Builders of radio transmitters, induction heaters and plasma matching boxes need a fixed glass vacuum capacitor to tune or couple their power circuits. Solid-dielectric capacitors run too hot at these currents. The part sits in a closed indoor cabinet, in still air up to 50 °C, and nobody adjusts or services it. A leaking one is replaced whole.

It hangs between two existing split clamps on one axis, one of them on a flexible strap. The clamps also carry its current and its heat. Fitters handle it by the glass and push on the terminals.

The maker is a small electron-tube works that will build 3,000 a year. Glass is shaped by hand, and no glass moulds will be bought. Metal is a large share of the bill, so waste counts.

| Item | Target or limit |
| --- | --- |
| Capacitance | 250 pF ± 5% |
| Voltage | 9 kV peak working, 15 kV peak proof test |
| Current | 70 A rms, up to 7 MHz |
| Heat loss at that current | at most 15 W, no fan |
| Room, everything included | 100 mm diameter about the terminal axis, 95 mm long |
| Mass | at most 330 g |
| Surface path over the outside, terminal to terminal | at least 70 mm |
| Clamps (given) | 18.5 mm bore, 7 mm wide, gripping a parallel terminal at each end |
| Sideways push on a terminal, body held | 80 N |
| Life | 10 years sealed |
| Works cost | at most 180 euros |

**Design reasoning**

**What the circuit asks**

The ratings agree with each other, since 2π × 7 MHz × 250 pF × 9 kV is 99 A peak, or 70 A rms. The mechanical loads are the atmosphere and a fitter's hand. I take the hand as 100 N.

For the vacuum gap I allow a mean field of 20 kV/mm at 15 kV. A nominal gap of 0.95 mm gives 15.8 kV/mm, which leaves something for errors of alignment.

**Getting 250 pF into the room**

One pair of flat discs at 0.95 mm would need 26,800 mm² of face, a disc 185 mm across. The room is 100 mm. A stack of interleaved discs would fit, but one set must be carried at its rims and the other at its centre, so the finished sets can't slide together along the axis. Two sets of concentric cylinders can. Sliding them changes only the overlap and leaves the radial gaps alone, so the capacitance can be set as the glass is closed.

Few tall cylinders or many short ones? Four cylinders, even with the drum grown to the 71 mm that the room allows, need about 41 mm of overlap and make the part 111 mm long. Eight in a 58 mm drum would fit, at about 93 mm, but their walls would be 27 mm tall, and any tilt at the foot moves the free edge in proportion. I choose sixteen, eight a side, 16.5 mm tall. The price is a drawing tool for each diameter.

The outermost is 58 mm in diameter and each next one is 2.4 mm smaller. With 0.25 mm walls that leaves 0.95 mm in all fifteen gaps. Each gap gives 0.0556 × overlap / ln(bore / diameter) pF. At 13 mm of overlap they add up to 227 pF, and I estimate another 23 pF from the fields round the free edges. One millimetre of overlap is worth 17.4 pF, so ±5% is about ±0.7 mm of axial position, which a glass lathe can hold.

**Keeping sixteen thin walls apart**

Each cylinder is a drawn and ironed copper cup with its bottom pierced out. What remains is a foot and, on all but the smallest of each set, a return lip 1.8 mm high that centres the next cylinder in. The laps have 0.03 mm a side for braze. Free edges are rounded to 0.1 mm against arcing.

All eight feet must sit flat, so each set stands on a turned copper plate with a 1 mm web. A rim centres the largest cylinder, and a solid ridge on the back centres the plate on its terminal. A pressed plate would be cheaper, but pressing up the ridge would leave a hollow under some of the feet. The rounded feet enclose small ring-shaped rooms against the plate, which would leak gas into the vacuum for years. Ten vents open all seven rooms, and a 14 mm bore opens the hollow terminal.

For the gap as built I allow 0.05 mm for each set in its brazing jig, 0.05 mm between the halves on the glass lathe and 0.02 mm for size. That leaves 0.78 mm, or 19 kV/mm at 15 kV.

**A terminal that is also the seal**

At 7 MHz the current keeps to about 0.025 mm of copper skin, so a solid stud carries no more than a hollow one. Filling both studs would add about 100 g and break the mass limit. Turning the whole cap from bar would start with 326 g of copper, more than the finished capacitor weighs. So stud, flange and flared skirt are drawn in one from 1.5 mm sheet, then turned where they fit something. This is the choice that the cost aim settles. The stud is turned to 18.5 mm, with 8 mm of parallel length beyond the glass.

Copper shrinks about five times as much as borosilicate glass. Across a 39 mm seal, cooling from a 450 °C bake makes a difference of 39 × 13.7e-6 × 430 = 0.23 mm. An iron-nickel-cobalt alloy would come closer to the glass, but its skin resistance is at least five times copper's, and all the current crosses this skirt. I keep copper and make its edge too thin to fight the glass: 0.10 mm where it enters, 0.05 mm at the tip, with glass on both faces.

That thin ring also carries the fitter's push. Its peak shear at 100 N is 100 / (π × 19.45 × 0.10) = 16 MPa, equal to 28 MPa in tension. With the atmosphere and bending added I estimate 37 MPa, against about 60 MPa yield for annealed copper.

**The glass**

If the caps sealed straight to the ends of a 60 mm barrel, the outside path would be 60 mm, which is too short. Folding the ends inward to a collar takes it past 80 mm without adding length, and puts the seals down in troughs where they are hard to knock.

The barrel is 66 mm in diameter with a 2 mm wall, and stands 1.47 mm clear of the lower plate's rim. The atmosphere puts it in compression: 0.1 × 33 / 2 = 1.7 MPa. The ends gather to 3 mm. All of it is borosilicate tube, flame-formed on a lathe, with round shoulders and no moulds.

A closing seam at the middle would put molten glass 2 mm from the outer cylinder. I put it at the lower shoulder instead, 12.5 mm past the plate's web, so one envelope is shallow and the other carries the whole barrel and the pumping neck. The neck's root is flowed out to a 6 mm radius, because the shoulder there is in tension.

**Heat in the right order**

Nothing mechanical is bought in, only materials such as copper sheet, glass tube and silver-copper filler. The filler melts at 779 °C, hotter than the glass's annealing point, and the seal is only 10 mm from the plate joint. So all copper is brazed first, each electrode in one furnace heat on one jig. Then the cap's edge is oxidised and beaded, while a water-cooled collet on the stud protects the braze. Each bead is fused to its envelope.

The halves are held by their studs, slid to 250 pF and fused under nitrogen. The pumping tube goes on, the part is baked, pumped and conditioned with high voltage, and the tube is melted off to a short tip. The studs are silver plated last, so that no silver reaches the seals.

**Check against the brief**

- Capacitance: to be tested. It is 250 pF by calculation and estimate, and is set on each unit at closing.
- Voltage: to be tested. The mean field at 15 kV is 19 kV/mm in the narrowest gap allowed, but the free edges see more than the mean.
- Current and loss: to be tested. I estimate 10 W at 70 A, and seals below 120 °C. The test has to show at most 15 W at 7 MHz, between the given clamps in still air at 50 °C.
- Room: met. The length is 83 mm of the 95 mm allowed. The exhaust tip reaches 43.5 mm from the axis, so it needs an 87 mm circle of the 100 mm.
- Mass: met, under 300 g against 330 g.
- Surface path: met, over 80 mm against 70 mm, with 48 mm of straight barrel and more than 16 mm round each end.
- Clamps: met in size, 18.5 mm diameter and 8 mm of parallel length for a 7 mm clamp. Their grip isn't shown to be safe, as the hollow stud has a 1.3 mm wall and is soft after brazing. The buyer must be asked for the clamping force, and the wall worked out for it.
- Sideways push: to be tested, with the estimate above made at 100 N.
- Ten years sealed: to be tested. Fused glass, brazed copper and open pockets serve it. Leak and outgassing rates have to be measured and carried forward to ten years.
- Cost: not costed. It has to be priced against 180 euros, at 3,000 a year, before tools are ordered. Drawn caps, one braze heat per electrode and mould-free glass serve it. Sixteen sets of drawing tools and the turned plates work against it: the lower plate takes at least 98 g of solid copper and keeps about 30 g.

There are three weak spots. Held by one clamped stud alone, the part should take no more than about 50 N across the other, so fitters must support the glass. With ends of 2.5 mm, tension in the fold of the glass would be an estimated 6.9 MPa against the 7 MPa I allow. Fitters hold this evacuated glass, and a wall gathered by hand can come out thin, so the ends are 3 mm, and any that gauges under 2.7 mm is scrapped. Bending stress falls with the square of the thickness, so at 2.7 mm the 6.9 MPa comes down to about 5.9 MPa. Wall thickness there still needs watching, and the fitter's push on top of the atmosphere has to be worked out at 2.7 mm before release. And the braze depends on its cooling collet while the bead is made: I estimate 570 °C at the joint with the edge at 950 °C, and this must be proved first.

design.py (build123d, millimetres) builds the pieces and their assembly, and ends with product, the parts list, where each made piece names the folder of its shop programs. Its other words: bodies: what moves as one, the first standing still; joins: how the copies of a body hold; order: each copy with the way it comes from, and how far; stands: false if it is held, hung or bolted down; mounted: what a wall, door or bench holds; part_of: the larger machine; yearly: how many are made in a year; spec: the ratings, loads, sizes and flows of such a product; fills: oil, gas, sand, potting or vacuum in a vessel, not drawn.

FILE: design.py
"""Fixed glass vacuum capacitor, 250 pF, 15 kV peak test, 70 A rms."""
from math import copysign, cos, radians, sin, tan

from build123d import *


LENGTH = 83  # over two like studs
MID = LENGTH / 2

# Cylinders, numbered from the outside: odd ones on the lower stud, even ones on the upper
CYLINDERS = 16
DRUM_D = 58
CYLINDER_H = 16.5
CYLINDER_T = 0.25
GAP = 0.95
OVERLAP = 13  # 227 pF in the 15 gaps and 23 pF round the free edges
PITCH = CYLINDER_T + GAP
FOOT_R = 0.75
LIP_H = 1.8
FREE_EDGE_R = 0.1  # against arcing
BRAZE_GAP = 0.03  # a side: 0.01 to 0.05, between diameters that are ironed or turned to within 0.02

# Mounting plates: flat under all eight feet, with a solid ridge that centres them on the cap
PLATE_T = 1
PLATE_BORE = 14  # vents the stud
RIM_H, RIM_T, RIM_R = 2.5, 0.5, 0.5
RIM_EDGE_R = 0.2  # against arcing
RIDGE_H, RIDGE_CREST_D, RIDGE_FOOT_D, RIDGE_R = 1.5, 39, 47, 1.5
VENT_ANGLE = 70
VENTS = [  # they open the rooms under all seven lips: count, diameter, cylinders in from the rim, first angle
    (2, 4, 3, VENT_ANGLE - 60),
    (4, 5, 6, VENT_ANGLE),
    (2, 4, 9, VENT_ANGLE - 30),
    (2, 5, 12, VENT_ANGLE + 45),
]

# End caps
CAP_T = 1.5  # dead soft after brazing, it still bears 100 N across the stud
CAP_Z = CYLINDER_H - OVERLAP / 2 + PLATE_T  # from the middle to each flange
CAP_H = MID - CAP_Z
SKIM = 0.2  # turned off the drawn stud, flange and edge
STUD_D, STUD_L = 18.5, 15
STUD_R = 3.5
FLANGE_D = 33
REGISTER_D = 32.5  # turned on the flange's corner, it enters the plate's ridge
ROOT_R = 4  # where the stud leaves the flange
FLANGE_R = 3.5
CONE_H, SEAL_D, SEAL_H = 10, 39, 3  # the skirt flares to the glass, and runs straight within it
SKIRT_H = CONE_H + SEAL_H
EDGE_H, EDGE_T, EDGE_TAPER = 6, 0.05, 1  # feather edge of a Housekeeper seal, 0.1 thick where it leaves the glass
RUN_OUT = 2.5  # its bore runs out in the drawn cone

# Glass
BEAD_D, BEAD_H, BEAD_NOSE_R = 43, 3.5, 1.2
BEAD_BORE, BEAD_R = 35.5, 1
BEAD_Z = CAP_Z + CONE_H
GLASS_D, GLASS_H = 66, 30  # from the middle to each end
BARREL_T, GLASS_T = 2, 3  # the wall gathers where the ends are tooled in; an end under 2.7 is scrapped
SEAM_Z = 23.5  # under the middle: the closing seam lies at the shoulder, 12.5 beyond the pack
SHOULDER_R = 6
FUNNEL_D, FUNNEL_ANGLE = 44, 45
COLLAR_BORE, COLLAR_R = BEAD_D - 2 * GLASS_T, 4.5
TIP_Z, TIP_TILT = 24.5, 18
NECK_ROOT_D, NECK_L, NECK_R = 10.5, 5, 4
NECK_BLEND_R = 6  # flowed out wide in the flame, as the atmosphere keeps the shoulder in tension
NECK_SUNK = 2  # its root lies in the wall
TIP_D, TIP_L, TIP_POINT_R = 6.5, 6, 0.8
TIP_T = 1.5


def skirt_r(z):
    return (FLANGE_D + (SEAL_D - FLANGE_D) * min(z / CONE_H, 1)) / 2


def edge_bore_r(z):
    return skirt_r(z) - EDGE_T - (SKIRT_H - z) * tan(radians(EDGE_TAPER))


# Faces of the formed walls, as (radius, height, corner radius)
GLASS_END = [
    (GLASS_D / 2, GLASS_H, SHOULDER_R),
    (FUNNEL_D / 2, GLASS_H, SHOULDER_R),
    (COLLAR_BORE / 2, GLASS_H - (FUNNEL_D - COLLAR_BORE) / 2 * tan(radians(FUNNEL_ANGLE)), COLLAR_R),
    (COLLAR_BORE / 2, BEAD_Z + BEAD_H, 0),
]
LOWER_ENVELOPE = [(GLASS_D / 2, SEAM_Z, 0), *GLASS_END]
UPPER_ENVELOPE = [(GLASS_D / 2, -SEAM_Z, 0), *GLASS_END]
CAP_VACUUM_SIDE = [  # as drawn, before turning
    (0, CAP_H - CAP_T, 0),
    (STUD_D / 2 + SKIM - CAP_T, CAP_H - CAP_T, STUD_R - CAP_T),
    (STUD_D / 2 + SKIM - CAP_T, -SKIM, ROOT_R),
    (FLANGE_D / 2 + SKIM, -SKIM, FLANGE_R),
    (edge_bore_r(SKIRT_H) - SKIM + CAP_T, SKIRT_H, 0),
]
SKIRT_OUTSIDE = [(REGISTER_D / 2, 0), (REGISTER_D / 2, RIDGE_H), *((skirt_r(z), z) for z in (RIDGE_H + 0.5, CONE_H, SKIRT_H))]
EDGE_BORE = [*((edge_bore_r(z), z) for z in (SKIRT_H, CONE_H, SKIRT_H - EDGE_H)), (FLANGE_D / 2, SKIRT_H - EDGE_H - RUN_OUT)]
NECK_OUTSIDE = [(NECK_ROOT_D / 2, -NECK_SUNK, 0), (TIP_D / 2, NECK_L - 1, NECK_R), (TIP_D / 2, NECK_L, 0)]
NECK_INSIDE = [(NECK_ROOT_D / 2 - TIP_T, -2 * GLASS_T, 0), (TIP_D / 2 - TIP_T, NECK_L - 1, NECK_R), (TIP_D / 2 - TIP_T, NECK_L + 1, 0)]
TIP_OUTSIDE = [(TIP_D / 2, 0, 0), (TIP_D / 2, TIP_L / 2, NECK_R), (TIP_POINT_R / 2, TIP_L, TIP_POINT_R), (0, TIP_L, 0)]
TIP_INSIDE = [(TIP_D / 2 - TIP_T, -1, 0), (TIP_D / 2 - TIP_T, TIP_L / 2, TIP_T), (0, TIP_L / 2, 0)]
NECK = Plane(origin=(GLASS_D / 2, 0, TIP_Z), x_dir=(0, 1, 0), z_dir=(cos(radians(TIP_TILT)), 0, sin(radians(TIP_TILT))))


def cylinder_r(n):
    return DRUM_D / 2 - (n - 1) * PITCH


def cylinder_outside(n):
    """Return lip, foot and wall; the smallest of each set has no lip."""
    r, inner = cylinder_r(n), cylinder_r(n + 2) + BRAZE_GAP
    lip = [(inner, LIP_H, 0), (inner, 0, FOOT_R)] if n + 2 <= CYLINDERS else [(inner, 0, 0)]
    return [*lip, (r, 0, FOOT_R), (r, CYLINDER_H, 0)]


def seat_r(n):
    """Inside the rim of the plate whose largest cylinder is n."""
    return cylinder_r(n) + BRAZE_GAP


def other_face(face, thickness):
    """The second face of an even wall that lies to the left of the first."""
    ways = [(Vector(b[:2]) - Vector(a[:2])).normalized() for a, b in zip(face, face[1:])]
    other = []
    for (r, z, corner), u, v in zip(face, [ways[0], *ways], [*ways, ways[-1]]):
        mitre = (u + v) * thickness / (1 + u.dot(v))
        other.append((r - mitre.Y, z + mitre.X, corner and corner - copysign(thickness, u.cross(v).Z)))
    return other


def envelope_inside(face):
    inside = other_face(face, GLASS_T)
    return [*((GLASS_D / 2 - BARREL_T, z, corner) for _, z, corner in inside[:2]), *inside[2:]]


def wall_section(face, other):
    """Half section of the wall between two faces."""
    with BuildSketch(Plane.XZ) as section:
        with BuildLine():
            for side in (face, other):
                FilletPolyline([p[:2] for p in side], radius=[p[2] for p in side[1:-1]])
            for end in (0, -1):
                Line(face[end][:2], other[end][:2])
        make_face()
    return section.sketch


def sheet_section(face, thickness):
    return wall_section(face, other_face(face, thickness))


def core_section(face, plane=Plane.XZ):
    """Half section of all that lies between the given face and its axis."""
    points = [p[:2] for p in face]
    with BuildSketch(plane) as section:
        with BuildLine():
            FilletPolyline(points, radius=[p[2] for p in face[1:-1]])
            Polyline(*dict.fromkeys([points[-1], (0, points[-1][1]), (0, points[0][1]), points[0]]))
        make_face()
    return section.sketch


def make_cylinder(n):
    with BuildPart() as cylinder:
        revolve(sheet_section(cylinder_outside(n), CYLINDER_T))
        fillet(cylinder.edges().group_by(Axis.Z)[-1].filter_by(GeomType.CIRCLE), FREE_EDGE_R)
    return cylinder.part


def make_plate(n):
    """Mounting plate for the set whose largest cylinder is n."""
    bore, register, seat, rim = PLATE_BORE / 2, REGISTER_D / 2 + BRAZE_GAP, seat_r(n), seat_r(n) + RIM_T
    with BuildPart() as plate:
        with BuildSketch(Plane.XZ):
            with BuildLine():
                FilletPolyline((register, -RIDGE_H), (RIDGE_CREST_D / 2, -RIDGE_H), (RIDGE_FOOT_D / 2, 0), (rim, 0), (rim, RIM_H), (seat, RIM_H),
                               (seat, PLATE_T), (bore, PLATE_T), radius=[RIDGE_R, RIDGE_R, RIM_R, RIM_EDGE_R, RIM_EDGE_R, FOOT_R])
                Polyline((bore, PLATE_T), (bore, 0), (register, 0), (register, -RIDGE_H))
            make_face()
        revolve()
        for count, d, inward, angle in VENTS:
            with PolarLocations(cylinder_r(n + inward), count, angle):
                Hole(d / 2)
    return plate.part


def make_end_cap():
    with BuildPart() as cap:
        revolve(sheet_section(CAP_VACUUM_SIDE, CAP_T))
        with BuildSketch(Plane.XZ):  # flange, register, skirt and both faces of the feather edge are turned
            Polygon((0, 0), *SKIRT_OUTSIDE, *EDGE_BORE, (FLANGE_D / 2, SKIRT_H), (SEAL_D, CAP_H), (SEAL_D, -CAP_T), (0, -CAP_T), align=None)
        revolve(mode=Mode.SUBTRACT)
        with BuildSketch(Plane.XZ):  # so is the stud, where the clamp grips it
            with BuildLine():
                FilletPolyline((0, CAP_H), (STUD_D / 2, CAP_H), (STUD_D / 2, CAP_H - STUD_L), radius=STUD_R)
                Polyline((STUD_D / 2, CAP_H - STUD_L), (STUD_D / 2 + 1, CAP_H - STUD_L - 1), (STUD_D / 2 + 1, CAP_H + 1), (0, CAP_H + 1), (0, CAP_H))
            make_face()
        revolve(mode=Mode.SUBTRACT)
    return cap.part


def make_seal_bead():
    with BuildPart() as bead:
        with BuildSketch(Plane.XZ):
            with BuildLine():
                FilletPolyline((COLLAR_BORE / 2, BEAD_H), (BEAD_BORE / 2, 0), (BEAD_D / 2, 0), (BEAD_D / 2, BEAD_H), radius=[BEAD_R, BEAD_NOSE_R])
                Line((BEAD_D / 2, BEAD_H), (COLLAR_BORE / 2, BEAD_H))
            make_face()
            Polygon((SEAL_D / 2, 0), (SEAL_D / 2, SEAL_H), (edge_bore_r(SKIRT_H), SEAL_H), (edge_bore_r(CONE_H), 0),
                    align=None, mode=Mode.SUBTRACT)  # the glass wets both faces of the copper
        revolve()
    return bead.part


def make_lower_envelope():
    with BuildPart() as envelope:
        revolve(wall_section(LOWER_ENVELOPE, envelope_inside(LOWER_ENVELOPE)))
    return envelope.part


def make_upper_envelope():
    along_neck, neck_axis = NECK.location * Plane.XZ.location, Axis(NECK.origin, NECK.z_dir)
    with BuildPart() as envelope:
        revolve(wall_section(UPPER_ENVELOPE, envelope_inside(UPPER_ENVELOPE)).rotate(Axis.Z, 90))
        revolve(core_section(NECK_OUTSIDE, along_neck), neck_axis)
        fillet(envelope.edges(Select.NEW).filter_by(GeomType.BSPLINE).group_by(SortBy.LENGTH)[-1], NECK_BLEND_R)
        revolve(core_section(NECK_INSIDE, along_neck), neck_axis, mode=Mode.SUBTRACT)
    return envelope.part


def make_exhaust_tip():
    with BuildPart() as tip:
        revolve(core_section(TIP_OUTSIDE))
        revolve(core_section(TIP_INSIDE), mode=Mode.SUBTRACT)
    return tip.part


if __name__ == "__main__":
    top, bottom = Location((0, 0, MID)), Location((0, 0, MID), (180, 0, 0))
    plate_seat = Location((0, 0, CAP_Z), (180, 0, 0))
    pack_seat = plate_seat * Location((0, 0, PLATE_T))
    cap, bead = make_end_cap(), make_seal_bead()
    assembly = Compound(children=[
        bottom * Location((0, 0, CAP_Z)) * cap,  # End cap-1
        top * Location((0, 0, CAP_Z)) * cap,  # End cap-2
        bottom * plate_seat * make_plate(1),  # Lower plate-1
        top * plate_seat * make_plate(2),  # Upper plate-1
        bottom * pack_seat * make_cylinder(1),  # Cylinder 01-1
        top * pack_seat * make_cylinder(2),  # Cylinder 02-1
        bottom * pack_seat * make_cylinder(3),  # Cylinder 03-1
        top * pack_seat * make_cylinder(4),  # Cylinder 04-1
        bottom * pack_seat * make_cylinder(5),  # Cylinder 05-1
        top * pack_seat * make_cylinder(6),  # Cylinder 06-1
        bottom * pack_seat * make_cylinder(7),  # Cylinder 07-1
        top * pack_seat * make_cylinder(8),  # Cylinder 08-1
        bottom * pack_seat * make_cylinder(9),  # Cylinder 09-1
        top * pack_seat * make_cylinder(10),  # Cylinder 10-1
        bottom * pack_seat * make_cylinder(11),  # Cylinder 11-1
        top * pack_seat * make_cylinder(12),  # Cylinder 12-1
        bottom * pack_seat * make_cylinder(13),  # Cylinder 13-1
        top * pack_seat * make_cylinder(14),  # Cylinder 14-1
        bottom * pack_seat * make_cylinder(15),  # Cylinder 15-1
        top * pack_seat * make_cylinder(16),  # Cylinder 16-1
        bottom * Location((0, 0, BEAD_Z)) * bead,  # Seal bead-1
        top * Location((0, 0, BEAD_Z)) * bead,  # Seal bead-2
        bottom * make_lower_envelope(),  # Lower envelope-1
        top * make_upper_envelope(),  # Upper envelope-1
        top * NECK.offset(NECK_L).location * make_exhaust_tip(),  # Exhaust tip-1
    ])

COPPER, GLASS = "copper OFHC", "borosilicate glass 3.3"


def half(side, k, inward):
    """Joins and steps of one electrode in its part of the glass: all the copper is brazed before any glass goes on."""
    cylinders = [f"Cylinder {n:02}-1" for n in range(k, CYLINDERS + 1, 2)]
    plate, cap, bead, envelope = f"{side} plate-1", f"End cap-{k}", f"Seal bead-{k}", f"{side} envelope-1"
    joins = [
        [plate, cap, "braze"],  # one heat in dry hydrogen for all: 72/28 silver-copper, foil on both faces of the plate
        *([a, plate, "braze"] for a in cylinders),
        *([a, b, "braze"] for a, b in zip(cylinders, cylinders[1:])),  # a ring of filler wire lies at each lip
        [bead, cap, "weld"],  # a glass-to-metal seal: only the glass melts, and wets the copper's oxide
        [envelope, bead, "weld"],
    ]
    inside, outside = ({"from": [0, 0, way], "travel": LENGTH} for way in (inward, -inward))
    # One grooved jig holds the turned stud and the free edges on one axis, within 0.05, through the furnace
    brazing = {"group": f"{side} electrode", "steps": [{"put": [cap]}, *({"put": [a], **inside} for a in (plate, *cylinders))]}
    glassing = {"group": f"{side} half", "steps": [
        {"put": [f"@{side} electrode"]},  # pack under nitrogen; a water-cooled collet on the stud keeps the braze under 600 C
        {"put": [bead], **outside},  # not a finished ring: it is folded over the borated, oxidised edge in the flame
        {"put": [envelope], **outside},  # the skirt alone is dipped bright and rinsed; then glass is fused to glass and annealed, under nitrogen
    ]}
    return joins, brazing, glassing


lower_joins, lower_brazing, lower_glassing = half("Lower", 1, 1)
upper_joins, upper_brazing, upper_glassing = half("Upper", 2, -1)

product = {
    "name": "Fixed glass vacuum capacitor",
    "yearly": 3000,
    "pieces": {
        "End cap": {"folder": "end_cap", "material": COPPER, "finish": "copper"},  # the stud is silver plated and tarnishes dark
        "Lower plate": {"folder": "lower_plate", "material": COPPER, "finish": "copper"},
        "Upper plate": {"folder": "upper_plate", "material": COPPER, "finish": "copper"},
        **{f"Cylinder {n:02}": {"folder": f"cylinder_{n:02}", "material": COPPER, "finish": "copper"} for n in range(1, CYLINDERS + 1)},
        "Seal bead": {"folder": "seal_bead", "material": GLASS, "finish": "#861830 oxide"},  # clear glass over red cuprous oxide
        "Lower envelope": {"folder": "lower_envelope", "material": GLASS, "finish": "clear"},
        "Upper envelope": {"folder": "upper_envelope", "material": GLASS, "finish": "clear"},
        "Exhaust tip": {"folder": "exhaust_tip", "material": GLASS, "finish": "clear"},
    },
    "bodies": {"capacitor": []},
    "joins": [*lower_joins, *upper_joins, ["Upper envelope-1", "Lower envelope-1", "weld"], ["Exhaust tip-1", "Upper envelope-1", "weld"]],
    "order": [
        lower_brazing, upper_brazing, lower_glassing, upper_glassing,
        {"put": ["@Lower half"]},
        # Centred by the studs, warmed all over, and set to 250 pF while the seam is soft; nitrogen flows in by the neck until the anneal has cooled
        {"put": ["@Upper half"], "from": [0, 0, 1], "travel": LENGTH},
        # An open pumping tube is fused on here; this stub stays when it is melted off, after baking and conditioning
        {"put": ["Exhaust tip-1"], "from": list(NECK.z_dir), "travel": 2 * TIP_L},
    ],
    "stands": False,
    "mounted": ["End cap-1", "End cap-2"],  # a clamp flange grips each stud, one of them on a flexible strap
    "part_of": "radio-frequency power circuit",
    "fills": [{"in": "Upper envelope-1", "of": "vacuum", "litres": 0.12}],
    "spec": {
        "size": [None, GLASS_D, LENGTH],
        "grams": 295,
        "picofarads": 250,
        "peak_test_kv": 15,
        "volts": 9000,  # peak working voltage at radio frequency, not a supply
        "amps": 70,  # rms
        "watts": 10,  # loss at 70 A and 7 MHz, led off through the studs
        "mates": [["End cap-1", f"stud {STUD_D}", [0, 0, 0], [0, 0, -1]], ["End cap-2", f"stud {STUD_D}", [0, 0, LENGTH], [0, 0, 1]]],
        "vacuum": ["Lower envelope-1", "Upper envelope-1", "Exhaust tip-1", "Seal bead-1", "Seal bead-2", "End cap-1", "End cap-2"],
        "mbar": 1.3e-6,
        "bake_c": 450,
        "range_c": [-40, 120],
        "loads": [
            {"on": "End cap-1", "newtons": 120, "way": [0, 0, 1]},  # 1 bar acts all over; this is its share within the seal
            {"on": "End cap-2", "newtons": 120, "way": [0, 0, -1]},
            {"on": "End cap-2", "newtons": 100, "way": [0, 1, 0], "at": [0, -STUD_D / 2, LENGTH - 6]},  # a hand, in fitting
        ],
    },
}
